**Background**

Contractors want to bring a 20 kg tool to walls, tanks and steelwork on unmade ground, for drilling, spraying and inspection. Fixed robots can't get there, and an access platform puts a person aloft. They need a battery-driven tracked carrier with a six-axis robot arm on a lifting platform, worked by radio and pendant. We expect to build 40 a year, to order.

**Goals**

- Carry 20 kg on a tool flange to ISO 9409-1-50-4-M6, and reach at least 1.7 m from the arm's vertical axis.
- Bring that flange to 3.5 m above the ground. The platform's full rise takes 30 s at most.
- Travel at 1.5 km/h or more, turn on the spot, and climb a 20% ramp with the arm parked.
- Work for four hours on a charge, and charge or work from a 230 V, 16 A socket.
- Leave deck room for a customer's crate of 600 x 500 mm.

**Constraints**

- Ready to travel: at most 2,200 mm long, 1,050 mm wide and 1,500 kg, to suit a trailer.
- Ground pressure: at most 35 kPa.
- Used outdoors, in rain, mud and dust.
- The platform must come down without electric power, and must be lockable for work beneath it.
- Moving parts keep the 25 mm finger gap of ISO 13854.
- The arm is to be our own, so that we hold its spares.
- Works cost: EUR 45,000 at most.
- We are a mid-sized machine builder with machining, cutting, forming, welding and painting under one roof. Suppliers within a day's drive offer castings, forgings, mouldings, extrusions, gears, heat treatment, plating, rubber, hydraulics and electronics.

**Design reasoning**

### What a stretched arm asks of the carrier

Shoulder offset, upper arm, forearm and hand give 170 + 730 + 831 + 169 = 1,900 mm of reach. Stretched level, the tool alone puts 20 x 9.81 x 1.73 = 339 N m on the shoulder (J2). The links add about 600 by their estimated masses.

With the arm out over one side, links and tool tip with about 0.8 kN m about the track's middle. Carrier and lift, some 970 kg, hold 970 x 9.81 x 0.35 = 3.3 kN m. An accelerating arm tips harder, so the controller caps J2 at 1,300 N m once the lift is up. Whether that keeps it upright isn't shown: braking the arm near upright, with its shoulder 2.2 m above the ground, has to be worked out.

### Reaching 3.5 m from a short carrier

| Choice | Taken | Alternative | Why it loses |
|---|---|---|---|
| Lift | double scissor, 795 mm between end pins | single scissor, same links | platform tops out at 1.14 m, flange at 1.14 + 2.22 = 3.36 m |
| Guide | scissor | one-stage column | 470 mm tall when closed, it overlaps by only 150 mm when up; 1.3 kN m then press its guides with 8.7 kN, and guides for that are judged dear |
| Lift's place | one end of the deck | middle | leaves two strips of 400 mm, too narrow for the crate |
| Lift drive | two hydraulic cylinders | two braked electric spindles | judged dearer for 13 kN, against the cost aim |
| Track width | 200 mm | 150 mm | at 1,500 kg: 14.7 kN / 0.324 m² = 45 kPa |
| Forearm | aluminium | ductile iron | 21 kg more at 1.28 m: 264 N m that J2 doesn't have |

### A scissor is weakest when it lies flat

The cylinders act between the two inner frames. At the lowest point 1 mm of stroke lifts the platform 3.06 mm. Arm and tool (250 kg), platform (110 kg) and half the scissors (70 kg) weigh 4.2 kN, so the cylinders need 4.2 x 3.06 = 12.9 kN. Two bores of 50 mm at 70 bar give 27.5 kN. The 425 mm stroke carries the platform from 909 to 1,707 mm. At 4.7 l/min it takes 21 s.

The links are 60 x 60 x 6 tube. An end carries about 2 kN with the arm stretched, and I allow double for acceleration. That bends a link at its cross with 4 x 0.39 = 1.56 kN m, or 91 MPa against 235 at yield; fatigue at the boss welds is still to be reckoned. Wide cross tubes resist the platform's roll.

Boring a welded frame needs a large machine, and the cost aim rules that out. Bosses are therefore finished first and welded on mandrels. Pins of 29.8 mm run in 30 mm bushes, which are bonded in while a ground mandrel lines them up. Rollers of 69.4 mm run in a 70 mm milled raceway. Both plays take up weld pull.

### What each axis needs and gets

| Axis | Needed | Servo x ratio, before losses | Reducer | Rated |
|---|---|---|---|---|
| Each track, turning on the spot at 1,500 kg | 4.0 kN | – | – | 3.7 kN, peak 7.4 |
| J1 | 40 N m at 2° out of level, plus acceleration | 6.4 x 151.3 = 968 | 980 | 800 |
| J2 | about 950 N m | 9.5 x 121 = 1,150 | 1,080 | 980 |
| J3 | about 340 N m | 4.8 x 121 = 581 | 412 | 410 |
| J4 | 38 N m, tool's centre at the flange | 1.27 x 75 = 95 | 76 | 65 |
| J5 | 38 N m, likewise | 1.27 x 80 = 102 | 63 | 63 |
| J6 | 20 N m, tool 100 mm off axis | 0.64 x 50 = 32 | 25 | 23 |

Track pull is 380 N m over the 103 mm pitch radius. The turning figure takes a friction of 0.7, without rolling drag; at the estimated 1,200 kg it falls to 3.2 kN. The reducers bring the main joint bearings. J1's bearing limits J2's ramps to 2,000 N m with the lift down.

J1 to J3 have cycloidal reducers. The wrist has hollow strain-wave units, and the leads to J5 and J6 pass through J4's.

### Seven leads through a turning joint

J1 turns 155° each way. Torsion cable rated for 360°/m needs 155 / 360 = 0.43 m of free length. The leads therefore lie in one slack turn inside the foot, held only by a clip at one end and a grommet in the turret. Four servo cables go on in a conduit through the upper arm. Three trunks and the stop lead climb the scissors between the cylinders, past the cross tubes that will hold them; their straps aren't in the model yet.

### Pieces for 40 machines a year

| Pieces | Material | Process | What it asks of the shape |
|---|---|---|---|
| Hull, deck frame, scissors, platform | mild steel S235 | saw, laser, bend, weld, paint | stock sections, bosses bored before welding |
| Load and top rollers, axles, pins, spindles | steel C45 | turn, mill the pins' slots | round profiles |
| Foot, turret, upper arm, idlers | ductile iron | sand cast, machine | draft, few cores |
| Elbow, forearm, wrist body, covers | aluminium A356 | sand cast, T6, mill | draft, stock on the faces |
| Sprockets | alloy steel 42CrMo4 | sand cast, machine, harden | one disc with a hub |
| Drive shafts | alloy steel 42CrMo4 | turn, mill | two keys at each end |
| J4 collar, flange, tube and bracket, J5 hub and plate, J6 adapter | aluminium 6061-T6 | turn, mill | round blanks, save for the J4 bracket |
| J1 gears | case-hardening steel 16MnCr5 | hob, harden, grind the bore | neck for the hob's run-out |

Sand patterns suit this volume; die-casting tools wouldn't pay back. Servos, reducers, gearmotors, belts, cylinders, power pack, batteries and controllers are bought.

### Power low down, rain kept out

Two 48 V, 100 Ah batteries lie low in the hull, with the inverter and power pack. The arm's drives sit on a tray under the free deck, so no cabinet takes up crate room. Three filtered fans blow through the hull. Lids and deck plate lie on foam, and leads leave through glands.

### Building and servicing it

1. Weld and paint the chassis with the lift's base.
2. Fit rollers, idlers and drives, then lever on the tracks.
3. Fit the electrics and close the lids.
4. Stack, shim and pin the scissor frames, then add cylinders and platform.
5. Build the arm from the foot up with its harness, and bolt it on with four M16.

An M20 screw, reached through windows in the track's cheeks, tensions each track. Two 20 mm pins in front of the base rollers lock the raised lift.

### Check against the brief

| Target | Verdict |
|---|---|
| 20 kg on the ISO flange | to be tested: J2 holds about 950 of 980 N m, on estimated masses and with the tool's centre at the flange; a centre 125 mm ahead of it uses up J5's rating, and 150 mm J2's |
| Reach 1.7 m | met: 1.90 m |
| Flange at 3.5 m | met: 1.71 + 2.22 = 3.93 m |
| Rise in 30 s | met: 21 s by pump flow |
| 1.5 km/h | met: 50 rpm x 648 mm = 1.9 km/h |
| Turn on the spot | to be tested: 3.2 + 0.6 of rolling drag = 3.8 kN a track at 1,200 kg, over the rated 3.7 but under the peak 7.4; how long motors and controller bear it must be worked out first |
| 20% ramp | met by reckoning: 3.5 kN with 10% rolling drag, against 7.4 kN rated |
| Four hours | to be tested: 2 kW on average takes 8 of 9.6 kWh |
| 230 V, 16 A | met: the inverter limits its draw to 16 A, or 3.7 kW against 2 on average, and the battery adds the rest |
| Crate 600 x 500 | met once the pendant's carton is lifted off: 799 x 590 mm clear beside the pendant's gland |
| Length, width | met: 1.97 m with the forearm folded down over the rear, 915 mm over the stop buttons |
| 1,500 kg | met by estimate: 1,200 kg, to be weighed |
| 35 kPa | met as a mean, which is how makers of tracked machines state it: 11.8 kN / 0.432 m² = 27 kPa, and 14.7 / 0.432 = 34 at 1,500 kg. With the mass centred about 0.1 m toward the lift, that end sees 27 x (1 + 6 x 0.1 / 1.08) = 42 |
| Rain, mud, dust | to be tested |
| Lowering without power | met: a cock bypasses the lowering valve while a knob opens both lock valves, and the load keeps 16 bar on the oil even at the top |
| Locking the lift | not shown: near full height two pins share 4.2 x 2.14 = 9.0 kN, or 106 MPa each in bending; their steel, and their shares under a sideways arm, must be settled before anyone works beneath |
| 25 mm finger gap | missed in part: links pass 30 mm apart, but the wedges between folding links stay open, and link ends pass 6.5 mm under the platform's plate. From below, 3 mm plates beside and behind the hull keep hands out, for the 56 mm between track and deck rail would let one through to the links. The notch where the trunks rise, 65 x 160 mm, is still open beside them: no link comes within 200 mm of it, but an arm reaches further, so a split plate close round the trunks must keep it out. All round, from the lift's base to the platform, a bellows must do the same, yet leave the lock pins within reach: their heads leave it 25 mm beside the pivots, so its folds or the pins' place have to be worked out. In the arm, the wrist body's corner comes within 10 mm of the forearm's throat at J5's full 115°, so J5 must stop at about 100° |
| Our own arm | met for castings, flanges and J1 gears; spare servos, reducers and belts must be stocked |
| EUR 45,000 | not costed, which is due before release; frames without boring after welding, sand castings and cylinders serve it |

These weak spots stay open:

- J2 has about 3% in hand; if the links weigh more, it needs a larger drive.
- The lift's end presses the ground with 42 kPa, and harder with the arm stretched out over it, so it sinks first where the ground is soft. Tracks of 250 mm would give 34 with the arm parked.
- The idlers have no recoil spring, so a stone in the track loads the frame directly; one has to be added.
- The thick leads bend at about five diameters in the foot; their maker must allow that, or the turn must widen.
- The platform's roll under a sideways arm still has to be measured.

One I can't accept: the arm's buffers stop a slow overrun, not a hit at full speed. The stops and buffers of J1 to J3 must catch the arm at full speed with 20 kg on it, and neither overload J1's bearing nor tip the carrier with its lift up. The energy of such a hit has to be worked out, and longer buffers may cost some of the joints' travel.

To the buyer: the model that follows still has open scissors and the small buffers. Both hold up its release, because they can injure someone. The lock pins, and the carrier's stability with its lift up, must be proved before release too. I take your 35 kPa as a mean over the tracks; tell me if the lift's end must keep to it as well, for it doesn't.

design.py (build123d, millimetres) builds the pieces and their assembly, and ends with product, the parts list, where each made piece names the folder of its shop programs. Its other words: bodies: what moves as one, the first standing still; joins: how the copies of a body hold; joints: a tree, each at 0 in the pose drawn; stops: copies that meet at the end of a range; loops: pins that close a linkage; couples: gears, screws, belts and cables; cables: drawn only; order: each copy with the way it comes from, and how far; show: about six seconds of the product at work; yearly: how many are made in a year; spec: the ratings, loads, sizes and flows of such a product; drives: what moves each axis; tools: tool points with their payload; tolerances: datums, sizes and fits that matter, by piece. Part 1 of 6:

FILE: design.py
"""Tracked carrier with a double scissor lift and a six-axis arm for 20 kg. The lift end (+x) is the rear."""

import math
from bisect import bisect
from functools import cache
from itertools import accumulate
from typing import NamedTuple

from build123d import *


# ---------------------------------------------------------------- standard parts
FINE = {22: 1.5, 25: 1.5}  # of unions and glands
PITCH = {3: 0.5, 4: 0.7, 5: 0.8, 6: 1, 8: 1.25, 10: 1.5, 12: 1.75, 16: 2, 20: 2.5, **FINE}  # ISO 261
CLEARANCE = {3: 3.4, 4: 4.5, 5: 5.5, 6: 6.6, 8: 9, 10: 11, 12: 13.5, 16: 17.5}  # ISO 273, medium
HEAD = {3: 5.5, 4: 7, 5: 8.5, 6: 10, 8: 13, 10: 16, 12: 18, 16: 24}  # ISO 4762
COUNTERBORE = {3: 6.5, 4: 8, 5: 10, 6: 11, 8: 15, 10: 18, 12: 20, 16: 28}
SOCKET = {3: 2.5, 4: 3, 5: 4, 6: 5, 8: 6, 10: 8, 12: 10, 16: 14}
HEXAGON = {8: (13, 5.3, 6.8), 12: (18, 7.5, 10.8), 20: (30, 12.5, 18)}  # across flats, height of the bolt's head, of the nut
BEARINGS = {"6205": (25, 52, 15), "6208": (40, 80, 18), "6910": (50, 72, 12)}
WASHER_12, LOCK_WASHER_8 = (13, 24, 2.5), (8.4, 15, 0.8)  # ISO 7089, DIN 6798
THIN, SHEET, PLATE, STRIP, CHEEK, FLAT, LUG, SLAB = 1.9, 3.04, 4.76, 6.35, 7.94, 9.53, 12.7, 19.05  # stock thicknesses
DRAFT = 1.5  # of the castings
FIT = 0.04  # comes off a pilot's diameter
PLAY = 0.2  # comes off a pin's diameter: a welding jig holds two bores in line to that
TIGHT, SNUG = 0.015, 0.01  # interference of a bearing ring that turns: an outer one (M7), an inner one (k6)
SLIDING = 0.014  # comes off a standing axle (g6)
GASKET, GASKET_GAP = 1, 0.8  # free and squeezed

# ---------------------------------------------------------------- tracks
TRACK_Y, TRACK_W, TRACK_PITCHES = 350, 200, 54  # rubber track 200 x 72 x 54
TREAD_H, CARCASS = 12, 20
TREAD_FOOT, TREAD_TOP, TREAD_SLANT = 36, 20, 12
GUIDE_IN, GUIDE_OUT, GUIDE_H = 13, 24, 18  # guide walls
WINDOW_L = 38  # where a sprocket tooth enters
END_X, END_Z, END_R = 798, 240, 93  # sprocket in front, idler at the rear
ROLLER_D, ROLLER_WAIST, ROLLER_STEP, ROLLERS = 130, 64, 270, 5  # the end ones are the tipping lines
ROLLER_Z = TREAD_H + CARCASS + ROLLER_D / 2
ROLLER_XS = [ROLLER_STEP * (k - (ROLLERS - 1) / 2) for k in range(ROLLERS)]
TOP_ROLLER_D, TOP_ROLLER_WAIST, TOP_ROLLER_X = 80, 42, 270
TOP_ROLLER_Z = END_Z + END_R - TOP_ROLLER_D / 2
WHEEL_W, WAIST_W, DISC_W, IDLER_HUB = 112, 52, 22, 72
HUB_TAPER, HUB_BLEND = 1.5, 6  # idlers and sprockets are cast
BEARING_GAP, AXLE_COLLAR, AXLE_COLLAR_L, SLEEVE_BORE, SLEEVE_D, SEAL_W = 64, 31, 62, 23, 32, 7
END_FLOAT, SLEEVE_TIGHT = 0.4, 0.035  # a wheel floats between its two seal sleeves, which are pressed onto the axle's shoulders
SPROCKET_TEETH, TOOTH_ROOT, TOOTH_TIP, SPROCKET_HUB, SPROCKET_L = 9, 28, 12, 70, 88
DRIVE_END, DRIVE_COLLAR, DRIVE_SLEEVE_D, KEY_W, KEY_H, KEY_SEAT = 36, 48, 50, 10, 8, 5  # keys to DIN 6885
DRIVE_KEYS = [(-69, 90), (139.5, 80)]  # two opposite keys at each: middle and length, from the hull's side
DRIVE_FLOAT = 1  # on each side of the inner drive bearing
SPROCKET_SEAT = DRIVE_END + 0.03  # the sprocket is pressed on
CARTRIDGE_D, CARTRIDGE_L, CARTRIDGE_FLANGE, CARTRIDGE_T, CARTRIDGE_PILOT, CARTRIDGE_PCD = 96, 96, 146, 12, 94, 122
GEARBOX, GEARBOX_W, TRACK_MOTOR_D, TRACK_MOTOR_L, GEARBOX_SLEEVE = 146, 120, 126, 255, 56
BEAM_W, BEAM_H, BEAM_Z, BEAM_X0, BEAM_X1, BEAM_WALL = 140, 80, 208, -640, 450, 4
SHIM = 1  # at each end of an axle; 0.3 to 1.7 as the welded cheeks need
AXLE_L = BEAM_W - 2 * SHIM
CHEEK_Z0, CHEEK_Z1, NOSE_H, NOSE_X, SLOT_X0, SLOT_X1 = 72, 313, 70, 850, END_X - 50, END_X + 30
IDLER_NUT_L, IDLER_NUT_W, PEG_X, PEG_D, PEG_L = 52, 30, -22, 12, 26  # the idler's nut is a block, with a peg that rides in the cheek's slot
SPANNER_WINDOW = (124, 84, 10, (540, END_Z))  # in the cheeks, beside the tension screw's head and lock nut
BRIDGE_X, BRIDGE_T, FORK_X, FORK_T, FORK_H, FORK_W, TENSION_L = 600, 20, 675, 25, 60, 136, 130
CROSS_TUBE, CROSS_X = 80, 400
COVER_Y, COVER_R, COVER_X, COVER_Z, COVER_Z0, COVER_FLAT = 93, 80, 785, 245, 56, 480  # side plate
COVER_SCREWS = [(-615, 283), (-615, 127), (425, 283), (425, 100)]
PATTERN_Z, CHEVRON_TIPS, CHEVRON_H, CHEVRON_L, CHEVRON_W = 207, (332, 625), 112, 75, 55
ROSE_PCD, ROSE_HOLES, ROSE_HOLE, ROSE_SLOT_R, ROSE_SLOTS, ROSE_SLOT = 92, 8, 15, 24, 4, (28, 10)  # a ring of holes round a ring of slots
SPACER_D = 18

# ---------------------------------------------------------------- hull and deck
DECK_L, DECK_W, RAIL_W, RAIL_H, RAIL_WALL, RAIL_Z = 1800, 850, 40, 70, 3, 422
DECK_Z = RAIL_Z + RAIL_H
HULL_W, HULL_X, HULL_Z, HULL_FLAT, HULL_SLOPE, HULL_BEND = 480, 880, 110, 760, 20, 8
HULL_END = 720  # behind it a plate closes the lift's base from below
GUARD_GAP, TRUNK_NOTCH_X, TRUNK_NOTCH_Y = 4, 795, 80  # between lids and side guards; where the trunks pass the rear guard
TAIL_H, TAIL_DIP, TAIL_DIP_XS, TAIL_POST = 100, 42, (760, 840), 32  # the hull's sides run on as brackets under the end rail
WALL_PLATE = FLAT  # it carries the overhung sprocket
HULL_IN = HULL_W / 2 - WALL_PLATE
FLOOR_Z = HULL_Z + PLATE
LIDS = {"Battery lid": (-85, 388), "Hull lid": (452, 710)}  # their ends, along x
ROOF = {"Lid bearer": (-110, -50), "Hose plate": (363, 477), "Rear bearer": (680, HULL_END - PLATE)}  # welded in; no lead or hose passes a lid
LID_LIP, LID_BEND, LID_PLAY, LID_HOLE, LID_SCREW_YS, FOAM_W, FOAM_T, FOAM_GAP = 20, 2, 3, 7.5, (-180, 0, 180), 20, 3, 2
DECK_TOP = DECK_Z + FOAM_GAP + PLATE
TRAY_X0, TRAY_X1, TRAY_Z, TRAY_LIP, TRAY_BEND, TRAY_PLAY, LEDGE_XS, LEDGE_L, LEDGE_W = -825, -150, 325, 30, 4, 1, (-680, -175), 40, 32
# Three fans blow in at the rear wall. The air passes pack and batteries, and leaves under the tray by the front wall and over it by both sides
FAN, FAN_T, FAN_SCREWS, FAN_MOUTH, FAN_YS, VENT_Z, VENT_SLOT, VENT_STEP, VENT_SLOTS = 120, 38, 105, 112, (-150, 0, 150), 235, (90, 6), 12, 8
LOUVRE_AT, LOUVRE_L, LOUVRE_W, LOUVRE_H, LOUVRE_RIM, LOUVRE_SLOTS = (-660, 454), 280, 40, 16, 14, 3  # under the deck
HOOD, HOOD_FLANGE, HOOD_SCREWS, HOOD_W, HOOD_H = 140, 3, 126, 116, 40  # over the fans and the slots
EARTH_STUD, DECK_STUD, STUD_L, STUD_COLLAR = (-120, -170), (-530, -150), 20, 2
BUTTON_Y, WALL_Z, FAR_BUTTON_XS, PANEL_HOLE = -160, 380, (-66, 620), 22.5  # stop buttons on the front wall and on the platform's rear end and far side
AERIAL_NECK = 18
WALL_XS, WALL_ZS = {-1: -HULL_X, 1: HULL_END}, {-1: WALL_Z, 1: 352}  # of the front and the rear wall, and of the units in them
WALL_UNITS = {"Stop button": (-1, BUTTON_Y), "Mains inlet": (-1, -90), "Network socket": (-1, -42), "Aerial": (-1, 0), "Isolator": (-1, 70),
              "Lowering cock": (1, -170), "Hand pump coupling": (1, 100), "Suction coupling": (1, 160)}  # end, y
BREAKER_Y, BREAKER_CUT, BREAKER_FLANGE, BREAKER_SCREWS, BREAKER_T, BREAKER_H, BREAKER_DEPTH = 165, (40, 56), (72, 76), (58, 62), 4, 20, 48  # in the front wall


class Unit(NamedTuple):
    """A bought box: its middle, its sizes, and the threads in its underside."""
    x: float
    y: float
    l: float
    w: float
    h: float
    thread: int


FLOOR_UNITS = {"Battery": Unit(60, 0, 180, 440, 255, 8), "Inverter": Unit(-250, 0, 190, 390, 150, 8), "Power pack": Unit(560, 0, 150, 420, 190, 8)}
BATTERY_STEP = 208  # two modules in parallel, one behind the other
TRAY_UNITS = {"Arm controller": Unit(-310, 0, 260, 400, 130, 6), "Traction controller": Unit(-570, 110, 160, 180, 60, 6), "Converter": Unit(-540, -150, 100, 110, 45, 4),
              "Contactor": Unit(-610, -35, 60, 60, 75, 4), "Precharge resistor": Unit(-700, -35, 80, 30, 25, 4), "Safety relay": Unit(-700, 130, 45, 100, 110, 4),
              "Radio receiver": Unit(-775, 140, 80, 120, 35, 4), "Converter fuse": Unit(-785, -35, 60, 30, 25, 4), "Pump fuse": Unit(-745, 20, 60, 30, 25, 4),
              "Tilt switch": Unit(-800, 22, 40, 36, 20, 4)}
CONTACTOR_STEP = 80  # two in series
BOARD_X, BOARD_Y, BOARD_L, BOARD_W, BOARD_T, BOARD_EDGE, BOARD_LIFT = -715, -135, 200, 120, 1.6, 5, 10
BOARD_PLUG_STEP, BOARD_PLUG_Y = 22, 50
TRAY_GROMMET_X, TRAY_GROMMET_YS = -465, (-150, -90, -30, 30, 90, 150)
GLAND_THREAD, GLAND_H, UNION_THREAD, UNION_H, PENDANT_HOLE = 25, 30, 22, 30, (-520, 180)
PENDANT = (260, 180, 50)  # it lies in the carton, inside its coiled lead
TRANSMITTER, TRANSMITTER_X, JOYSTICK_Y = (140, 250, 80), -635, 75  # it lies in the carton, beside the coil
CARTON_X, CARTON_Y, CARTON_L, CARTON_W, CARTON_H, CARTON_T, FLAP = -445, -95, 590, 440, 210, 5, 70

# ---------------------------------------------------------------- lift
LIFT_L, CHANNEL_H, CHANNEL_W, CHANNEL_T = 1000, 80, 45, 6  # UPN 80, without its taper and root radii
RACE_H, RACE_X0, RACE_X1, RACE_CORNER = 70, -45, 265, 10  # the rollers' raceway is milled between the flanges
LIFT_X = (DECK_L - LIFT_L) / 2
PLATFORM_Z = 955
LINK_L, LINK_END, LINK_H, LINK_W, LINK_WALL = 795, 25, 60, 60, 6
LINK_CLIP = 10  # off both corners of the end that turns under the platform's plate or in the base
HINGE_X, FINGER_GAP = 775, 30  # between links that pass each other, and to the channels' flanges; ISO 13854 asks 25
OUTER_Y = DECK_W / 2 - CHANNEL_W - FINGER_GAP - LINK_W / 2
INNER_Y = OUTER_Y - LINK_W - FINGER_GAP
BASE_PIN_Z, TOP_PIN_Z = DECK_Z + CHANNEL_H / 2, PLATFORM_Z - PLATE - CHANNEL_H / 2
RISE = (TOP_PIN_Z - BASE_PIN_Z) / 2
LINK_ANGLE = math.degrees(math.asin(RISE / LINK_L))
RUN = LINK_L * math.cos(math.radians(LINK_ANGLE))
PIN_D, BOSS_D, BOSS_PROUD, BUSH_D, BUSH_L, BUSH_FLANGE, SIDE_PLAY = 30, 42, 4, 34, 16, 2, 0.1
PIN_SEAT, BUSH_SEAT = PIN_D + 0.1, BUSH_D + 0.2  # bosses and lugs are finished before they are welded, on mandrels in a jig; their bores allow for what the seams pull
PIN_TAIL, PIN_L, RAM_PIN_L, PIN_HEAD = 10, 167, 107, 7
ROLLER_BOSS_D, ROOT_GAP = 50, 0.5  # a base roller's boss is thicker where it overhangs its link, and is welded at that shoulder
HEAD_PLAY = 1.4  # under a spindle's head, so that its bolt never clamps the bushes
CAP_T, CAP_PEG, CAP_PEG_L = 2, 8, 10  # over the outer end of a pivot
KEEPER_EDGE, KEEPER_L, KEEPER_W, KEEPER_HOLE, KEEPER_SPAN, KEEPER_SCREW = 10, 30, 44, 30, 26, 5
FRAME_SHIM = 2  # at each pivot between two welded frames; 0.5 to 3.5 as their widths need
LOCK_PIN_D, LOCK_X, PARK_X = 20, 150, 500  # for work under the raised lift, the pins are moved in front of the rollers
LIFT_ROLLER_D, LIFT_ROLLER_W, LIFT_ROLLER_HUB, LIFT_ROLLER_BORE = 69.4, 61, 29, 36  # it leaves room for what the welds pull the flanges
TIE, TIE_W, TIE_WALL, TIE_U, RAM_TIE_U = 50, 150, 6, 130, 70  # cross tubes: a wide one keeps each frame from twisting, a square one takes the cylinders
BASE_TIE_W, BASE_TIE_H, BASE_TIE_U, BASE_TIE_LAND = 120, 60, 265, 10  # that of the lower outer frame is welded under its links, near the cross
RAM_Y, RAM_U, RAM_BORE, RAM_TUBE, RAM_ROD, RAM_CLOSED, RAM_STROKE = 135, 125, 50, 60, 30, 602, 425
RAM_EYE, RAM_EYE_W, RAM_NECK, RAM_PORT, RAM_PORT_X, LUG_GAP, LUG_NOSE = 50, 64, 29, 16.7, 72, 66, 43
PAD, PAD_BEAM_W, PAD_BEAM_H, PAD_BEAM_WALL, PAD_BEAM_X, CABLE_HOLE = 500, 60, 40, 5, 70, 70
PLUG_SLOT, PLUG_X, PLUG_Y = (46, 14), 222, 165  # slots for the pad's plug welds
HOSE_X, HOSE_Y, TRUNK_Z, RAM_LEAD_Y, SWITCH_LEAD_Y = 420, 40, 392, 145, -205  # where they leave the hull
TRUNK_X = 842  # the trunks rise along the end rail
TRUNKS = {"stops": (-60, 10), "feedback": (-20, 16), "J3 to J6": (20, 16), "J1 and J2": (60, 18)}  # y and diameter; screened and made to flex
TRUNK_GLANDS = {"Stop lead gland": 10, "Trunk gland": 16, "Large trunk gland": 18}
FILLER_Y = 160  # of the oil tank, under the hull lid
GROMMET_HOLE, GROMMET_BORE = 35, 28
SWITCH_D, SWITCH_L, SWITCH_Y, SWITCH_Z, SWITCH_TAB = 18, 80, -OUTER_Y, 482, 36
SWITCHES = [(600, 534.5), (220, 505)]  # x and top: the lowered outer link and the raised lift's roller boss come within 2, and they switch at 5

# ---------------------------------------------------------------- arm
# Its links are drawn from the side: X along the link, Y up, Z toward the upper arm's side.
ARM_X = 398
J2_X, J2_Z, UPPER_L, ELBOW_UP, FORE_L, HAND_L = 170, 490, 730, 100, 825, 169
UPPER_ANGLE, FORE_ANGLE, HAND_ANGLE = 120.5, -29.5, -86  # from +x, as it stands


class Servo(NamedTuple):
    side: float
    length: float
    pilot: float
    boss: float
    pcd: float
    screw: int
    flange: float
    shaft: float
    reach: float
    key: float
    end_thread: int


SERVO_1 = Servo(130, 215, 110, 5, 145, 8, 12, 22, 55, 6, 6)  # 2 kW
SERVO_2 = SERVO_1._replace(length=260)  # 3 kW
SERVO_3 = SERVO_1._replace(length=195)  # 1.5 kW
SERVO_45 = Servo(60, 130, 50, 3, 70, 4, 7, 14, 24, 5, 5)  # 0.4 kW
SERVO_6 = Servo(60, 115, 50, 3, 70, 4, 7, 11, 25, 4, 4)  # 0.2 kW


class Wave(NamedTuple):
    """A hollow strain wave unit: its flange stands on z = 0, and its output looks up."""
    od: float
    flange: float
    pcd: float
    screw: int
    body: float
    depth: float
    out_z: float
    in_z: float
    bore: float
    shaft: float
    out_d: float
    out_pcd: float
    out_n: int
    out_screw: int
    in_d: float
    in_pcd: float
    in_screw: int


WAVE_4 = Wave(147, 11, 132, 5, 115, 32.5, 25, -39.5, 36, 44, 97, 72, 12, 5, 54, 45, 4)  # size 32
WAVE_5 = Wave(115, 9, 102, 4, 90, 27.5, 21, -33.5, 29, 35, 76, 57, 12, 4, 42, 35.5, 3)  # size 25
WAVE_6 = Wave(95, 8, 84, 3, 74, 25.5, 19, -31.5, 21, 26, 62, 46, 8, 4, 34, 27.5, 3)  # size 20
WAVE_SCREWS, WAVE_PILOT = 12, 2


class Cycloid(NamedTuple):
    """A cycloidal reducer: its flange stands on the seat, and its output reaches OUTPUT_Z."""
    seat: float
    od: float
    flange: float
    pcd: float
    screw: int
    spigot: float
    depth: float
    out_d: float
    start: float  # angle of the flange's first screw
    bolts: tuple  # of the output: radius, angle from the upper arm's line


CYCLOID_2 = Cycloid(62, 240, 20, 216, 10, 190, 30, 160, 22.5, tuple((r, a + b) for a in (0, 120, 240) for r, b in ((63, -15), (63, 15), (42, 0))))
CYCLOID_3 = Cycloid(68, 190, 16, 175, 8, 160, 28, 128, 15, tuple((45, a + b) for a in (90, 270) for b in (-35, 0, 35)))
CYCLOID_SCREWS, OUTPUT_Z, HUB_Z, MOTOR_Z, CORD = 12, 95, 92, -15, 3
LEAD_IN, LEAD_IN_ANGLE = 3, 20  # wherever an O-ring or a seal's lip is pushed on
LEAD_IN_R = LEAD_IN * math.tan(math.radians(LEAD_IN_ANGLE))
INPUT_SLEEVE, INPUT_STEM, SMALL_CORD, GREASE_R = 36, 20, 2, 71

FOOT_L, FOOT_W, FOOT_T, FOOT_BOLTS, FOOT_TOP, FOOT_WALL, FOOT_DECK = 390, 380, 22, 330, 178, 10, 20
BELL = [(186, 20), (168, 46), (148, 86), (133, 138), (127, FOOT_TOP)]  # radius, height
BOX_X, BOX_W, BOX_H, POST_X, POST_L, POST_H = -245, 216, 155, -178, 78, 249
PANEL_W, PANEL_H, PANEL_Z, HATCH_W, HATCH_H = 190, 116, 80, 150, 80
NAME_X, NAME_Z, NAME_L, NAME_H, NAME_T = -184, 90, 82, 64, 1.52
PLUG_W, PLUG_H, PLUG_T, PLUG_CUT = 130, 70, 20, (90, 44)
J1_OD, J1_TOP, J1_SPIGOT, J1_SPIGOT_H, J1_CASE_PCD, J1_CARRIER, J1_PILOT, J1_CARRIER_PCD = 260, 242, 212, 10, 236, 196, 100, 150
J1_SHAFT, J1_BORE, J1_WHEEL_PILOT, J1_WHEEL_PCD, J1_WHEEL_Z, J1_WHEEL_W = 86, 56, 62, 74, 254, 16
J1_RING_Z, J1_DRAIN_Z, J1_VENT_AT = J1_TOP + 5.5, FOOT_TOP + 16, (-83, 336, -45)  # old grease leaves at the reducer's foot, air at the drum's top
MODULE, PINION_TEETH, WHEEL_TEETH, BACKLASH = 2, 17, 70, 0.1
J1_OFFSET = MODULE * (PINION_TEETH + WHEEL_TEETH) / 2
TUBE_D, TUBE_BORE, TUBE_FLANGE, TUBE_PCD, TUBE_SEAL, TUBE_GROOVE = 50, 45, 86, 70, 65, (5, 7.65)  # cable tube in J1
BOOT_D, BOOT_RIM, BOOT_LIP, BOOT_Z0, BOOT_Z1 = 42, 50, 2, 336, 349  # the grommet that shuts J1 against rain
J1_LOOP = [(8, 190, 131), (31, 170, 99), (78, 145, 66), (114, 120, 38), (137, 90, 21), (141, 45, 20), (137, -30, 27), (118, -75, 65)]  # the harness's slack turn in the bell: radius, angle, height
P_CLIP_R, P_CLIP_ANGLE, HARNESS_Z = 103, -135, PANEL_Z + 12  # the turn ends in a clip, level with the terminals
P_CLIP_D, P_CLIP_W, P_CLIP_T, P_CLIP_REACH, P_CLIP_SCREW, P_CLIP_BOSS_D, INSERT_D, INSERT_L = 42, 20, 1, 36, 8, 20, 43, 24
DRUM = [(129, J1_TOP), (129, 255), (140, 257), (140, 277), (122, 287), (119, 332), (110, 336), (0, 344)]  # radius, height
CHAMBER_R, CHAMBER_TOP, J1_MOTOR_Z, J1_PAD_W, J1_PAD_Z = 108, 324, 340, 140, 296
TURRET_BACK, TURRET_RIM, TURRET_R = -12, 14, 127
TURRET_OUTLINE = [(-116, 325), (34, 596), (110, 628), (J2_X, J2_Z), (268, 420), (222, 345), (198, 290), (198, 257), (112, 257), (112, 325)]
TURRET_POCKET = [(-88, 346), (44, 584), (66, 592), (44, 530), (44, 440), (100, 372), (100, 346)]
TURRET_WINDOW = (2, 374, 116, 50)  # middle, length, height
ZERO_PAD_R, ZERO_PAD_ANGLE, ZERO_PAD_H, EARTH_AT, GREASE_AT = 149, 191, 8, (20, 500), (28, 305)
BUFFER_SCREW, BUFFER_THREAD = 12, 26
BUFFER_D, BUFFER_L, BUFFER_XS = 23, 42, (152, 182)
J1_RANGE, J2_BACK, J2_FORWARD, OVERRUN = 155, 65, 140, 2  # from straight ahead and from upright, and on to the stop
STOP_IN, STOP_OUT, STOP_H = 96, 122, 36  # the arc that stops J2 at both ends
MARK_D, MARK_DEPTH = 3, 2  # a dot on each side of a joint; the two meet at its zero
DISH_Z, DISH_2, DISH_3, HUB_2, HUB_3, UPPER_MID, UPPER_WALL, DUCT_D, BUFFER_Z = 127, 84, 64, 94, 76, 156, 7, 44, 107
UPPER_ROWS = [(x, y0, y1, 121, 191, 5, UPPER_MID) for x, y0, y1 in [(-101, -101, 101), (40, -96, 100), (90, -82, 97), (170, -62, 92), (320, -48, 84), (480, -45, 78), (600, -51, 77), (690, -70, 80), (811, -81, 81)]]
FLUTE_XS, FLUTE_Y, FLUTE_R, FLUTE_DEPTH = (220, 550), 20, 100, 3  # along the upper arm's outer face
ELBOW_ROWS = [(-120, 62, 104, -44, 44, 3), (-86, 48, 158, -66, 66, 3.2), (-40, 28, 218, -80, 80, 3.5), (0, 12, 243, -86, 86, 3.5), (57, -6, 243, -88, 88, 3.5),
              (100, -18, 233, -88, 88, 3.3), (147, -5, 217, -88, 88, 3), (185, 10, 199, -86, 86, 2.5), (220, 18, 182, -82, 82, 2)]
ELBOW_WALL, BARREL_R, SEAM_ANGLE, SEAM_R, ELBOW_FRONT, ELBOW_INSIDE, ELBOW_BORE = 7, 100, 139, 120, 220, 196, 96
SEAM_SCREWS = [(u, side * z) for u, z in ((14, 50), (170, 62)) for side in (-1, 1)]  # along the seam, across
ELBOW_COVER_LEVELS = [((-28, -2), (217, -2), 84), ((-27, 7), (212, 9), 83), ((-20, 19), (202, 22), 80), ((-9, 31), (187, 38), 74), ((3, 38), (171, 48), 63), ((20, 43), (150, 53), 47)]  # its ends (along the seam, high), half its width
COVER_WALL, COVER_STOCK, ELBOW_COVER_SEAT, ELBOW_NOTCH = 4.5, 2, 8, 13  # the covers are cast, with stock on their rims
ELBOW_STOPS, ELBOW_STOP_R, ELBOW_STOP_H = (143, 2), 105, 116
ELBOW_PADS, ELBOW_GLAND, GLAND_D = [(66, 254), (142, 231)], (68, 152), 40
ELBOW_CLAMPS = [(200, ELBOW_UP, 82.5), (105, 46, 84), (-29, 103, 80.5)]  # seats of three screws, which close the threads for a tool's hose clamps
CONDUIT_D, FAR_GLAND, FAR_GLAND_D = 34, (62, 124), 20
SERVO_CABLES = {"J1": 14, "J2": 14, "J3": 13, "J4": 8, "J5": 8, "J6": 8}  # hybrid cables with cores of 2.5, 1.5 and 0.5 mm2
COLLAR_D, COLLAR_PILOT, J4_SEAT, J4_FLANGE_END, J4_PILOT, J4_TUBE = 160, 124, 247, 286, 100, 32
J4_PLATE_X, J4_PLATE_T, J4_LEG_Z, J4_LEG_T, J4_LEG_W = 163, 8, 50, 14, 36
BELT_PITCH, BELT_W, PULLEY_W, SMALL_PULLEY, LARGE_PULLEY, J4_BELT, J5_BELT, J4_BELT_X, J5_BELT_Z = 5, 9, 12, 24, 36, 55, 100, 184, 97  # HTD 5M
FORE_PROFILE = [(J4_FLANGE_END, 80), (300, 79), (313, 66), (330, 56), (350, 53), (535, 41), (552, 44), (570, 54), (580, 54)]  # x, radius
FORE_WALL, FORE_PCD, FORE_SEAT, FORE_NOTCH = 6, 136, 298, (26, 18)
NECK_ROWS = [(568, -50, 50, -50, 50, 2), (600, -56, 56, -62, 62, 2.6), (630, -61, 61, -76, 76, 3.6), (668, -62, 62, -81, 81, 4.5)]
WRIST_X, WRIST_W, THROAT_X, EAR_IN = 665, 86, 721, 46
WRIST_OUTLINE, WRIST_CORNER, WRIST_LEDGE = [(597, 28), (633, 62), (836, 70), (890, 29)], 28, 1.5  # half of a cover's; the fork stands out round it by the ledge
WRIST_H = max(y for x, y in WRIST_OUTLINE)
SERVO_ROOM = [(603, 25), (636, 56), (THROAT_X - 7, 58)]  # half of the J5 servo's
EAR_POCKET, EAR_FLOOR = (58, 114, 10, (757, 0)), 63  # under the wrist's covers
J5_PLATE_Z, J5_PLATE_D, J5_BEARING_Z = 73, 102, -60
COVER_H, COVER_TOP, COVER_RIM, COVER_BEVEL, COVER_EDGE, COVER_SEAT, COVER_NOTCH = 24, 4, 5.5, 10, 3, 8, 9
HAND_R, HAND_W, HAND_NOSE, HAND_FACE, HAND_ROOM, HAND_DOWEL = 52, 43, 60, 95, 33, 50
HUB_PILOT, HUB_BORE, HUB_PCD, HUB_FLANGE = 28, 20, 38, 56
LEAD_D = 6  # of the J5 and J6 servos
ADAPTER_D, ADAPTER_T, ADAPTER_SCREWS, J6_SEAT = 124, 20, (98, 44), 138
TOOL_D, TOOL_PCD, TOOL_PILOT, TOOL_PIN = 80, 50, 31.5, 6  # ISO 9409-1-50-4-M6


# ================================================================ modelling helpers
UP, CUT = (Align.CENTER, Align.CENTER, Align.MIN), Mode.SUBTRACT
PX, NX, PY, NY, PZ, NZ = (1, 0, 0), (-1, 0, 0), (0, 1, 0), (0, -1, 0), (0, 0, 1), (0, 0, -1)
SIDES = (-1, 1)


def polar(r, angle, at=(0, 0)):
    return at[0] + r * math.cos(math.radians(angle)), at[1] + r * math.sin(math.radians(angle))


def ring(pcd, n, start=0, at=(0, 0)):
    return [polar(pcd / 2, start + 360 * k / n, at) for k in range(n)]


def grid(a, b, at=(0, 0)):
    return [(at[0] + i * a / 2, at[1] + j * b / 2) for i, j in ((-1, -1), (1, -1), (1, 1), (-1, 1))]


def on_x(x, points):
    return [(x, a, b) for a, b in points]


def on_y(y, points):
    return [(a, y, b) for a, b in points]


def on_z(z, points):
    return [(a, b, z) for a, b in points]


def facing(origin, z_dir, x_dir=None):
    return Plane(origin=origin, z_dir=z_dir, x_dir=x_dir).location


def from_side(x, z, angle=0, y=0):
    """The frame of a piece that is drawn from the side."""
    along = polar(1, angle)
    return facing((x, y, z), NY, (along[0], 0, along[1]))


def disc(d, z0, z1, at=(0, 0), mode=Mode.ADD):
    with Locations((*at, z0)):
        Cylinder(d / 2, z1 - z0, align=UP, mode=mode)


def rod(d, start, way, length, mode=Mode.ADD):
    with Locations(facing(start, way)):
        Cylinder(d / 2, length, align=UP, mode=mode)


def block(x0, x1, y0, y1, z0, z1, mode=Mode.ADD):
    with Locations((x0, y0, z0)):
        Box(x1 - x0, y1 - y0, z1 - z0, align=Align.MIN, mode=mode)


def outline(points, radius=0, plane=Plane.XY):
    """A polygon with rounded corners."""
    area = sum(a[0] * b[1] - a[1] * b[0] for a, b in zip(points, [*points[1:], points[0]]))
    with BuildSketch(plane) as sketch:
        with BuildLine():
            Polyline(*(points if area > 0 else points[::-1]), close=True)
        make_face()
        if radius:
            fillet(sketch.vertices(), radius)
    return sketch.sketch.face()


def oblong(l, w, radius, at=(0, 0), plane=Plane.XY):
    return outline(grid(l, w, at), radius, plane)


def round_face(r, at=(0, 0), plane=Plane.XY):
    return plane * Face(Wire.make_circle(r, Plane(origin=(*at, 0))))


def slot_face(l, w, at=(0, 0), plane=Plane.XY):
    with BuildSketch(plane) as sketch:
        with Locations(at):
            SlotOverall(l, w)
    return sketch.sketch.face()


def stadium(x0, r0, x1, r1, plane=Plane.XY):
    """Two circles on the x axis and their tangents."""
    turn = math.degrees(math.acos((r0 - r1) / (x1 - x0)))
    a, b = polar(r0, turn, (x0, 0)), polar(r1, turn, (x1, 0))
    with BuildSketch(plane) as sketch:
        with BuildLine():
            ThreePointArc(a, (x0 - r0, 0), (a[0], -a[1]))
            Line((a[0], -a[1]), (b[0], -b[1]))
            ThreePointArc((b[0], -b[1]), (x1 + r1, 0), b)
            Line(b, a)
        make_face()
    return sketch.sketch.face()


def drafted(face, *amounts, mode=Mode.ADD, taper=DRAFT, r=0):
    """Extrudes a face away from the parting, with draft; r rounds its far end."""
    for amount in amounts:
        body = extrude(face if amount > 0 else -face, amount=abs(amount), taper=taper, mode=Mode.PRIVATE if r else mode)
        if r:
            add(body.fillet(r, body.edges().group_by(Axis.Z)[-1 if amount > 0 else 0]), mode=mode)


def chamfered(profile):
    """A turned profile (radius, z); a third number chamfers that corner."""
    points = []
    for k, (r, z, *edge) in enumerate(profile):
        for other in (profile[k - 1], profile[(k + 1) % len(profile)]) if edge else ():
            share = edge[0] / math.dist((r, z), other[:2])
            points.append((r + (other[0] - r) * share, z + (other[1] - z) * share))
        if not edge:
            points.append((r, z))
    return points


def mirrored(half):
    return half + [(r, -z, *edge) for r, z, *edge in half[::-1]]


def turn(profile, mode=Mode.ADD):
    revolve(outline(chamfered(profile), plane=Plane.XZ), Axis.Z, mode=mode)


def turn_blended(profile, d, r=HUB_BLEND):
    """With fillets at the corners that lie on this diameter."""
    face = outline(chamfered(profile), plane=Plane.XZ)
    revolve(face.fillet_2d(r, [v for v in face.vertices() if abs(v.X - d / 2) < 0.01]), Axis.Z)


def turned(profile, *holes):
    with BuildPart() as piece:
        turn(profile)
        drill(*holes)
    return piece.part


def tube_profile(bore, od, z0, z1, edge=0.5):
    return [(bore / 2, z0, edge), (od / 2, z0, edge), (od / 2, z1, edge), (bore / 2, z1, edge)]


class Holes(NamedTuple):
    """Holes of one size: their mouths, the way out of them, and a counterbore's diameter and depth."""
    mouths: list
    out: tuple
    d: float
    depth: float
    kind: str = "through"  # or blind, flat, tapped, tapped through, reamed
    sink: tuple = None


def tapped(mouths, out, size, depth, through=False):
    return Holes(mouths, out, size, depth, "tapped through" if through else "tapped")


def clear(mouths, out, size, depth, sunk=0):
    return Holes(mouths, out, CLEARANCE[size], depth, sink=(COUNTERBORE[size], sunk) if sunk else None)


def spot_faced(holes, depth=4):
    """Flats in a cast skin, down to the mouths of these holes."""
    return Holes([tuple(Vector(mouth) + Vector(holes.out) * depth) for mouth in holes.mouths], holes.out, 2 * holes.d + 1, depth, "flat")


def mark(mouth, out):
    """A zero mark; the drill starts 1 above the face."""
    return Holes([tuple(Vector(mouth) + Vector(out))], out, MARK_D, MARK_DEPTH + 1, "blind")


def rim_mark(r, angle, z, at=(0, 0)):
    return mark((*polar(r, angle, at), z), (*polar(1, angle), 0))


def drill(*patterns):
    for holes in patterns:
        with Locations(*[facing(mouth, -Vector(holes.out)) for mouth in holes.mouths]):
            Cylinder(holes.d / 2, holes.depth, align=UP, mode=CUT)
            if holes.kind == "tapped":
                Cylinder((holes.d - PITCH[holes.d]) / 2, holes.depth + 2 * PITCH[holes.d], align=UP, mode=CUT)
            if holes.sink:
                Cylinder(holes.sink[0] / 2, holes.sink[1], align=UP, mode=CUT)


def seats(holes, over=0, frame=Location()):
    """Where the screws of these holes bear: in the counterbore, or on top of what they clamp."""
    lift = over - (holes.sink[1] if holes.sink else 0)
    return [frame * facing(Vector(mouth) + Vector(holes.out) * lift, holes.out) for mouth in holes.mouths]


def threads(*patterns):
    return [{"male": False, "d": h.d, "pitch": PITCH[h.d], "from": list(m), "to": list(Vector(m) - Vector(h.out) * h.depth)} for h in patterns if h.kind.startswith("tapped") for m in h.mouths]


def box_tube(w, h, wall, length, mitre=False):
    """A hollow section along z, about its middle. Mitred, it is longest on its +x side."""
    with BuildPart() as piece:
        extrude(oblong(w, h, 1.5 * wall), amount=length / 2, both=True)
        extrude(oblong(w - 2 * wall, h - 2 * wall, 0.5 * wall), amount=length / 2, both=True, mode=CUT)
        for end in SIDES if mitre else ():
            split(bisect_by=Plane(origin=(w / 2, 0, end * length / 2), z_dir=(1, 0, -end)))
    return piece.part


def folded(points, thickness, radius, width):
    """Bent sheet, drawn along its outside in x and z, with the metal on the left; the width lies along y."""
    ways = [(Vector(b) - Vector(a)).normalized() for a, b in zip(points, points[1:])]
    left = [Vector(-w.Y, w.X) for w in ways]
    inner = [Vector(p) + (a + b) * (thickness / (1 + a.dot(b))) for p, a, b in zip(points, [left[0], *left], [*left, left[-1]])]
    with BuildPart() as piece:
        with BuildSketch(Plane.XZ):
            with BuildLine():
                FilletPolyline(*points, radius=radius + thickness)
                FilletPolyline(*inner, radius=radius)
                Line(points[0], inner[0])
                Line(points[-1], inner[-1])
            make_face()
        extrude(amount=width / 2, both=True)
    return piece.part


def gear_face(teeth, plane):
    """Involute teeth of 20 degrees, one of them on +x."""
    pitch = MODULE * teeth / 2
    base, root, tip = pitch * math.cos(math.radians(20)), pitch - 1.25 * MODULE, pitch + MODULE
    involute = lambda r: math.tan(a := math.acos(min(base / r, 1))) - a
    half = lambda r: math.degrees((math.pi * MODULE / 2 - BACKLASH) / (2 * pitch) + involute(pitch) - involute(r))
    radii = [max(base, root) + (tip - max(base, root)) * k / 4 for k in range(5)]
    edges, point = [], lambda r, angle: Vector(polar(r, angle))
    for k in range(teeth):
        a, b = 360 * k / teeth, 360 * (k + 1) / teeth
        for flank in SIDES:
            edges.append(Edge.make_spline([point(r, a + flank * half(r)) for r in radii]))
            if base > root:
                edges.append(Edge.make_line(point(root, a + flank * half(base)), point(base, a + flank * half(base))))
        edges.append(Edge.make_three_point_arc(point(tip, a - half(tip)), point(tip, a), point(tip, a + half(tip))))
        edges.append(Edge.make_three_point_arc(point(root, a + half(root)), point(root, (a + b) / 2), point(root, b - half(root))))
    return plane * Face(Wire.combine(edges)[0])


def section(x, y0, y1, z0, z1, n, mid, slope):
    """The outline across X at x: y0 to y1 wide at height mid, z0 to z1 high. n: 2 an ellipse, 6 nearly square. Both halves lean in from mid by slope."""
    y, half, edges = (y0 + y1) / 2, (y1 - y0) / 2, []
    for high in (z1 - mid, z0 - mid):
        lean = min(slope * abs(high), 0.6 * half)
        turns = [k * math.pi / 400 for k in range(401)]
        rise = [abs(math.sin(t)) ** (2 / n) if 0 < k < 400 else 0 for k, t in enumerate(turns)]
        fine = [Vector(x, y + (half - lean * r) * math.copysign(abs(math.cos(t)) ** (2 / n), math.cos(t)), mid + high * r) for t, r in zip(turns, rise)]
        run = [0, *accumulate((b - a).length for a, b in zip(fine, fine[1:]))]
        spots = [(bisect(run, s := run[-1] * k / 12) - 1, s) for k in range(1, 12)]
        points = [fine[0], *(fine[i] + (fine[i + 1] - fine[i]) * ((s - run[i]) / (run[i + 1] - run[i])) for i, s in spots), fine[-1]]
        ways = [Vector(0, -lean, way * high).normalized() * (run[-1] / 12) for way in (1, -1)]
        edges.append(Edge.make_spline(points, ways, parameters=list(range(13)), scale=False))
    return Wire(edges)


def barrel_end(row, depth):
    """Rows that close an end as a barrel about z."""
    x, y0, y1, z0, z1, n, mid = row
    y, rows = (y0 + y1) / 2, []
    for f in (0.12, 0.2, 0.3, 0.4, 0.5, 0.6, 0.7, 0.8, 0.87, 0.93, 0.97, 0.99, 1):
        fz = 1 - (1 - f) ** 4 * 1.3
        rows.append((x + depth * (1 - math.sqrt(1 - f * f)), y + (y0 - y) * f, y + (y1 - y) * f, mid + (z0 - mid) * fz, mid + (z1 - mid) * fz, n, mid))
    return rows


def even(rows):
    """Rows at even steps, on curves that pass through the given ones and never overshoot them."""
    steps = [math.hypot(b[0] - a[0], max(abs(v - u) for u, v in zip(a[1:5], b[1:5]))) for a, b in zip(rows, rows[1:])]
    rates = [[(v - u) / h for u, v in zip(a, b)] for a, b, h in zip(rows, rows[1:], steps)]
    slopes = [rates[0], *([2 * p * q / (p + q) if p * q > 0 else 0 for p, q in zip(a, b)] for a, b in zip(rates, rates[1:])), rates[-1]]
    out, count = [], min(max(round(sum(steps) / 20), 10), 40)
    for i in range(count):
        s, k = i * sum(steps) / (count - 1), 0
        while k < len(steps) - 1 and s > steps[k]:
            s, k = s - steps[k], k + 1
        t, h = s / steps[k], steps[k]
        out.append([(1 + 2 * t) * (1 - t) ** 2 * a + t * (1 - t) ** 2 * h * p + t * t * (3 - 2 * t) * b + t * t * (t - 1) * h * q for a, b, p, q in zip(rows[k], rows[k + 1], slopes[k], slopes[k + 1])])
    return out


def sculpted(rows, wall=0, barrels=None):
    """A smooth solid along X through rows (x, y0, y1, z0, z1, n, mid); with wall, the room inside it."""
    rows = [(*r[:6], r[6] if len(r) > 6 else 0) for r in rows]
    beside = lambda rows, k: (rows[max(k - 1, 0)], rows[min(k + 1, len(rows) - 1)])
    if wall:
        slope = lambda a, b, i: (b[i] - a[i]) / (b[0] - a[0])
        rows = [(r[0], *(r[i] + wall * math.hypot(1, slope(*beside(rows, k), i)) * (1 if i % 2 else -1) for i in range(1, 5)), *r[5:]) for k, r in enumerate(rows)]
    if barrels:
        rows = barrel_end(rows[0], barrels[0]) + rows[1:-1] + barrel_end(rows[-1], -barrels[1])[::-1]
    rows = even(rows)
    steep = [min(math.hypot(1, max(abs(b[1] - a[1]), abs(b[2] - a[2])) / (b[0] - a[0])), 4) for a, b in (beside(rows, k) for k in range(len(rows)))]
    return Solid.make_loft([section(*r, math.tan(math.radians(DRAFT)) * s) for r, s in zip(rows, steep)])


# ================================================================ standard parts
def hex_face(flats, z):
    return outline(ring(flats / math.cos(math.pi / 6), 6), plane=Plane.XY.offset(z))


@cache
def make_screw(standard, size, length):
    """ISO 4762 cap screw, ISO 7380 button head, ISO 10642 countersunk screw or ISO 4017 bolt."""
    r, tip = size / 2, min(0.6, size / 10)
    shank = [(0, -length), (r, -length, tip)]
    with BuildPart() as screw:
        if standard == "ISO4017":
            turn([*shank, (r, 0), (0, 0)])
            extrude(hex_face(HEXAGON[size][0], 0), amount=HEXAGON[size][1])
        elif standard == "ISO10642":
            turn([*shank, (r, -0.62 * size), (1.12 * size, 0), (0, 0)])
            extrude(hex_face(SOCKET[size] - 1, 0), amount=-0.4 * size, mode=CUT)
        elif standard == "ISO7380":
            turn([*shank, (r, 0), (0.875 * size, 0), (0.875 * size, 0.1 * size), (0.7 * size, 0.35 * size), (0.42 * size, 0.55 * size), (0, 0.55 * size)])
            extrude(hex_face(0.62 * size, 0.55 * size), amount=-0.35 * size, mode=CUT)
        else:
            turn([*shank, (r, 0), (HEAD[size] / 2, 0), (HEAD[size] / 2, size, 0.08 * size), (0, size)])
            extrude(hex_face(SOCKET[size], size), amount=-0.55 * size, mode=CUT)
    return screw.part


@cache
def make_nut(size, flats=None, height=None):
    with BuildPart() as nut:
        extrude(hex_face(flats or HEXAGON[size][0], 0), amount=height or HEXAGON[size][2])
        Hole(size / 2)
    return nut.part


@cache
def make_sleeve(bore, od, length):
    return turned([(bore / 2, 0), (od / 2, 0), (od / 2, length), (bore / 2, length)])


@cache
def make_bearing_ring(name, outer):
    bore, od, width = BEARINGS[name]
    race = bore + 0.32 * (od - bore)
    return make_sleeve(race + 0.2, od, width) if outer else make_sleeve(bore, race, width)


@cache
def make_seal(shaft, od, width=SEAL_W):
    """A lip seal to DIN 3760, its closed side on z = 0."""
    r, h = shaft / 2, (od - shaft) / 2
    return turned([(r + 1.5, 0), (r + h, 0), (r + h, width), (r + h - 1.8, width), (r + h - 1.8, 2), (r + 2.6, 2), (r + 2.6, width - 0.5), (r + 1.5, width - 0.5), (r, 0.7 * width)])


@cache
def make_o_ring(bore, cord):
    with BuildPart() as seal:
        Torus((bore + cord) / 2, cord / 2)
    return seal.part


@cache
def make_key(length):
    """A parallel key to DIN 6885 A, along z, its underside on x = 0."""
    with BuildPart() as key:
        with BuildSketch(Plane.YZ):
            SlotOverall(length, KEY_W, rotation=90)
        extrude(amount=KEY_H)
    return key.part


@cache
def make_dowel(d, length):
    return turned([(0, 0), (d / 2, 0, 0.4), (d / 2, length, 0.4), (0, length)])


# ================================================================ tracks
# Plates are drawn from the side: X along the carrier, Y up, Z through the plate.
def wrapped(circles):
    """The face inside a band round circles (x, y, radius), which are listed anticlockwise."""
    turns = [math.degrees(math.atan2(b[1] - a[1], b[0] - a[0]) - math.acos((a[2] - b[2]) / math.dist(a[:2], b[:2]))) for a, b in zip(circles, circles[1:] + circles[:1])]
    edges = []
    for k, (x, y, r) in enumerate(circles):
        start, end, after = turns[k - 1], turns[k], circles[(k + 1) % len(circles)]
        edges.append(Edge.make_three_point_arc(*(polar(r, a, (x, y)) for a in (start, start + (end - start) % 360 / 2, end))))
        edges.append(Edge.make_line(polar(r, end, (x, y)), polar(after[2], end, after[:2])))
    return Face(Wire(edges))


def track_face(out):
    """The track's loop, so far outside its running face."""
    return wrapped([(-END_X, END_Z, END_R + out), (ROLLER_XS[0], ROLLER_Z, ROLLER_D / 2 + out), (ROLLER_XS[-1], ROLLER_Z, ROLLER_D / 2 + out), (END_X, END_Z, END_R + out)])

@cache
def make_track():
    cords = track_face(CARCASS / 2).outer_wire()
    start = cords.param_at_point((-END_X, END_Z + END_R + CARCASS / 2))

    def along(k):
        share = (start + k / TRACK_PITCHES) % 1
        at, way = cords.position_at(share), cords.tangent_at(share)
        return facing(at, (way.Y, -way.X, 0), way)

    with BuildPart() as lug:
        extrude(outline([(-TREAD_FOOT / 2 - 4, CARCASS / 2 - 6), (TREAD_FOOT / 2 + 4, CARCASS / 2 - 6), (TREAD_TOP / 2, CARCASS / 2 + TREAD_H), (-TREAD_TOP / 2, CARCASS / 2 + TREAD_H)], plane=Plane.XZ), amount=TRACK_W / 5, both=True)
    with BuildPart() as track:
        extrude(track_face(CARCASS), amount=TRACK_W / 2, both=True)
        for side in SIDES:  # staggered lugs
            with Locations(*[along(k + (side + 1) / 4) * Pos(0, side * (0.3 * TRACK_W - 4), 0) * Rot(0, 0, side * TREAD_SLANT) for k in range(TRACK_PITCHES)]):
                add(lug.part)
        block(-DECK_L, DECK_L, -TREAD_H, 0, -TRACK_W, TRACK_W, CUT)
        extrude(track_face(0), amount=TRACK_W / 2, both=True, mode=CUT)
        for z in (-GUIDE_OUT, GUIDE_IN):
            extrude(Pos(0, 0, z) * Face(track_face(0).outer_wire(), [track_face(-GUIDE_H).outer_wire()]), amount=GUIDE_OUT - GUIDE_IN, dir=PZ)
        with Locations(*[along(k) for k in range(TRACK_PITCHES)]):
            Box(WINDOW_L, 2 * GUIDE_IN - 1, CARCASS + 6, mode=CUT)
    return track.part


BEARING_OD, BEARING_W = BEARINGS["6205"][1:]
WHEEL_SEAT, AXLE_D, AXLE_END = BEARING_OD - TIGHT, BEARINGS["6205"][0] - SLIDING, SLEEVE_BORE + SLEEVE_TIGHT
AXLE_SHOULDER = (BEARING_GAP + END_FLOAT) / 2 + BEARING_W
WHEEL_BORE = [(AXLE_COLLAR / 2 + 1, BEARING_GAP / 2 - 1.5), (BEARING_OD / 2 - 4, BEARING_GAP / 2 - 1.5), (BEARING_OD / 2 - 4, BEARING_GAP / 2), (WHEEL_SEAT / 2, BEARING_GAP / 2), (WHEEL_SEAT / 2, WHEEL_W / 2, 1)]
LOAD_ROLLER, TOP_ROLLER = (mirrored([*WHEEL_BORE, (d / 2, WHEEL_W / 2, 2), (d / 2, WAIST_W / 2), (waist / 2, WAIST_W / 2)]) for d, waist in ((ROLLER_D, ROLLER_WAIST), (TOP_ROLLER_D, TOP_ROLLER_WAIST)))
IDLER = mirrored([*WHEEL_BORE, (IDLER_HUB / 2 - HUB_TAPER, WHEEL_W / 2), (IDLER_HUB / 2, DISC_W / 2), (END_R, DISC_W / 2, 2)])
AXLE = mirrored([(6.5, AXLE_L / 2, 0.5), (AXLE_END / 2, AXLE_L / 2, 0.5), (AXLE_END / 2, AXLE_SHOULDER), (AXLE_D / 2, AXLE_SHOULDER), (AXLE_D / 2, AXLE_COLLAR_L / 2), (AXLE_COLLAR / 2, AXLE_COLLAR_L / 2)])
SEAL_SLEEVE = tube_profile(SLEEVE_BORE, SLEEVE_D, AXLE_SHOULDER, AXLE_L / 2 - 0.3, 0.4)  # it ends short, so the bolt clamps the axle alone


@cache
def make_load_roller():
    return turned(LOAD_ROLLER)


@cache
def make_top_roller():
    return turned(TOP_ROLLER)


@cache
def make_idler():
    with BuildPart() as idler:
        turn_blended(IDLER, IDLER_HUB)
    return idler.part


@cache
def make_axle():
    return turned(AXLE)


@cache
def make_seal_sleeve():
    return turned(SEAL_SLEEVE)


IDLER_NUT_X = IDLER_NUT_W / 2 - IDLER_NUT_L
IDLER_NUT_HOLE, PEG_HOLE = tapped([(0, 0, SLAB)], PZ, 12, SLAB, True), Holes([(PEG_X, 0, SLAB)], PZ, PEG_D, SLAB, "reamed")


@cache
def make_idler_nut():
    with BuildPart() as nut:
        block(IDLER_NUT_X, IDLER_NUT_X + IDLER_NUT_L, -IDLER_NUT_W / 2, IDLER_NUT_W / 2, 0, SLAB)
        drill(IDLER_NUT_HOLE, PEG_HOLE)
    return nut.part


# The idler's fork is welded from a back and two arms
FORK_GAP, FORK_REACH = FORK_W - 2 * FLAT, END_X - FORK_X


@cache
def make_fork_back():
    with BuildPart() as back:
        block(0, FORK_T, -FORK_H / 2, FORK_H / 2, -FORK_GAP / 2, FORK_GAP / 2)
    return back.part


@cache
def make_fork_arm():
    with BuildPart() as arm:
        block(5, FORK_REACH + 14, -FORK_H / 2, FORK_H / 2, 0, FLAT)
        with BuildSketch():
            with Locations((FORK_REACH + 20.1, 0)):
                SlotCenterToCenter(40, SLEEVE_D + 0.2)
        extrude(amount=FLAT, mode=CUT)
    return arm.part


BRIDGE_HOLE = tapped([(BRIDGE_T, 0, 0)], PX, 20, BRIDGE_T, True)


@cache
def make_tension_bridge():
    with BuildPart() as bridge:
        block(0, BRIDGE_T, -FORK_H / 2, FORK_H / 2, -BEAM_W / 2, BEAM_W / 2)
        drill(BRIDGE_HOLE)
    return bridge.part


# The drive is turned about z, which points outward from the hull's side
DRIVE_D, DRIVE_OD, DRIVE_W = BEARINGS["6208"][0] + SNUG, *BEARINGS["6208"][1:]
CARTRIDGE_START, SPROCKET_Z = -WALL_PLATE - 4, TRACK_Y - HULL_W / 2
DRIVE_BEARINGS = (CARTRIDGE_START + DRIVE_FLOAT, 62)
DRIVE_FLOAT_Z = DRIVE_BEARINGS[0] + DRIVE_W + DRIVE_FLOAT  # the outer bearing locates the shaft; the inner one floats, clear of this shoulder
CLIP_Z, CLIP_T, CLIP_GROOVE, DRIVE_SEAL_Z = DRIVE_BEARINGS[1] + DRIVE_W, 2.5, 83.5, CARTRIDGE_L - 12
CARTRIDGE = [(DRIVE_OD / 2, CARTRIDGE_START, 0.8), (CARTRIDGE_PILOT / 2 - FIT / 2, CARTRIDGE_START, 0.8), (CARTRIDGE_PILOT / 2 - FIT / 2, 0), (CARTRIDGE_FLANGE / 2, 0, 0.5), (CARTRIDGE_FLANGE / 2, CARTRIDGE_T, 1),
             (CARTRIDGE_D / 2, CARTRIDGE_T), (CARTRIDGE_D / 2, CARTRIDGE_L - 2, 1), (DRIVE_OD / 2, CARTRIDGE_L - 2, 0.8), (DRIVE_OD / 2, CLIP_Z + 2.65), (CLIP_GROOVE / 2, CLIP_Z + 2.65), (CLIP_GROOVE / 2, CLIP_Z),
             (DRIVE_OD / 2, CLIP_Z), (DRIVE_OD / 2, DRIVE_BEARINGS[1]), (DRIVE_OD / 2 - 4, DRIVE_BEARINGS[1]), (DRIVE_OD / 2 - 4, DRIVE_FLOAT_Z), (DRIVE_OD / 2, DRIVE_FLOAT_Z)]
CARTRIDGE_HOLES = clear(on_z(CARTRIDGE_T, ring(CARTRIDGE_PCD, 6)), PZ, 10, CARTRIDGE_T)
SHAFT_START, SHAFT_END = -GEARBOX_W, CARTRIDGE_L + SPROCKET_L - 1
DRIVE_SHAFT = [(0, SHAFT_START), (DRIVE_END / 2 - FIT / 2, SHAFT_START, 1), (DRIVE_END / 2 - FIT / 2, CARTRIDGE_START - 4), (DRIVE_D / 2, CARTRIDGE_START - 4, 1), (DRIVE_D / 2, DRIVE_BEARINGS[0] + DRIVE_W),
               (DRIVE_COLLAR / 2, DRIVE_BEARINGS[0] + DRIVE_W), (DRIVE_COLLAR / 2, DRIVE_BEARINGS[1]), (DRIVE_D / 2, DRIVE_BEARINGS[1]), (DRIVE_D / 2, CARTRIDGE_L - 1, 0.5), (SPROCKET_SEAT / 2, CARTRIDGE_L - 1),
               (SPROCKET_SEAT / 2, SHAFT_END, 1), (0, SHAFT_END)]
DRIVE_SHAFT_HOLE = tapped([(0, 0, SHAFT_END)], PZ, 12, 24)
SPROCKET_R, KEYWAY_R = END_R + CARCASS, DRIVE_END / 2 + KEY_H - KEY_SEAT + 0.3
SPROCKET_SIDES, SPROCKET_END = (SPROCKET_Z - DISC_W / 2, SPROCKET_Z + DISC_W / 2), CARTRIDGE_L + SPROCKET_L
SPROCKET_BLANK = [(DRIVE_END / 2, CARTRIDGE_L, 0.5), (SPROCKET_HUB / 2 - HUB_TAPER, CARTRIDGE_L), (SPROCKET_HUB / 2 + HUB_TAPER, SPROCKET_SIDES[0]), *((SPROCKET_R + 1, z) for z in SPROCKET_SIDES),
                  (SPROCKET_HUB / 2, SPROCKET_SIDES[1]), (SPROCKET_HUB / 2 - HUB_TAPER, SPROCKET_END), (DRIVE_END / 2, SPROCKET_END, 0.5)]
END_WASHER = tube_profile(13, 56, 0, 6)
DRIVE_SLEEVE = tube_profile(DRIVE_D + FIT, DRIVE_SLEEVE_D, CLIP_Z, CARTRIDGE_L, 1)  # through it the sprocket clamps the outer bearing to the shaft's collar


@cache
def make_sprocket_housing():
    return turned(CARTRIDGE, CARTRIDGE_HOLES)


@cache
def make_drive_shaft():
    with BuildPart() as shaft:
        turn(DRIVE_SHAFT)
        for z, length in DRIVE_KEYS:
            with Locations((0, 0, z)), PolarLocations(DRIVE_END / 2 - KEY_SEAT, 2):
                add(make_key(length), mode=CUT)
        drill(DRIVE_SHAFT_HOLE)
    return shaft.part


def sprocket_face(z=0):
    points = []
    for k in range(SPROCKET_TEETH):
        turned_by = Rot(0, 0, 360 * k / SPROCKET_TEETH)
        corners = [(END_R - 2, -TOOTH_ROOT / 2), (SPROCKET_R, -TOOTH_TIP / 2), (SPROCKET_R, TOOTH_TIP / 2), (END_R - 2, TOOTH_ROOT / 2), polar(END_R, 180 / SPROCKET_TEETH)]
        points += [tuple((turned_by * Pos(*p)).position)[:2] for p in corners]
    face = outline(points, plane=Plane.XY.offset(z))
    return face.fillet_2d(8, [v for v in face.vertices() if math.hypot(v.X, v.Y) < END_R - 0.5])


def drive_keyways(z0, z1):
    block(-KEYWAY_R, KEYWAY_R, -KEY_W / 2, KEY_W / 2, z0, z1, CUT)


@cache
def make_sprocket():
    with BuildPart() as sprocket:
        turn_blended(SPROCKET_BLANK, SPROCKET_HUB)
        extrude(sprocket_face(), amount=2 * SPROCKET_Z, dir=PZ, mode=Mode.INTERSECT)
        drive_keyways(0, 2 * SPROCKET_Z)
    return sprocket.part


@cache
def make_end_washer():
    return turned(END_WASHER)


@cache
def make_drive_sleeve():
    return turned(DRIVE_SLEEVE)


@cache
def make_circlip():
    with BuildPart() as clip:
        add(make_sleeve(DRIVE_OD - 8, CLIP_GROOVE, CLIP_T))
        block(0, DRIVE_OD, -10, 10, 0, CLIP_T, CUT)
    return clip.part


GEARBOX_HOLES = tapped(on_z(0, ring(CARTRIDGE_PCD, 6, 30)), PZ, 10, 20)
TRACK_SOCKET = (GEARBOX / 2 + TRACK_MOTOR_L - 14, 0, -GEARBOX_W / 2 - TRACK_MOTOR_D / 2 - 6)
OUTPUT_WHEEL = (120, -84, -48)  # its diameter and its two faces


@cache
def make_gearmotor_case():
    """The gearbox bears on z = 0; the motor, with its brake, lies along +x."""
    axis = (GEARBOX / 2, 0, -GEARBOX_W / 2 - 6)
    with BuildPart() as case:
        extrude(oblong(GEARBOX, GEARBOX, 18), amount=-GEARBOX_W)
        rod(TRACK_MOTOR_D, axis, PX, TRACK_MOTOR_L - 50)
        rod(TRACK_MOTOR_D - 16, axis, PX, TRACK_MOTOR_L)
        rod(22, TRACK_SOCKET, PZ, 14)
        disc(OUTPUT_WHEEL[0] + 1, OUTPUT_WHEEL[1] - 0.1, OUTPUT_WHEEL[2] + 0.1, mode=CUT)
        disc(CARTRIDGE_PILOT, -5, 0, mode=CUT)
        disc(DRIVE_OD - 8, -7, 0, mode=CUT)
        disc(GEARBOX_SLEEVE + 0.1, -GEARBOX_W, 0, mode=CUT)
        drill(GEARBOX_HOLES)
    return case.part
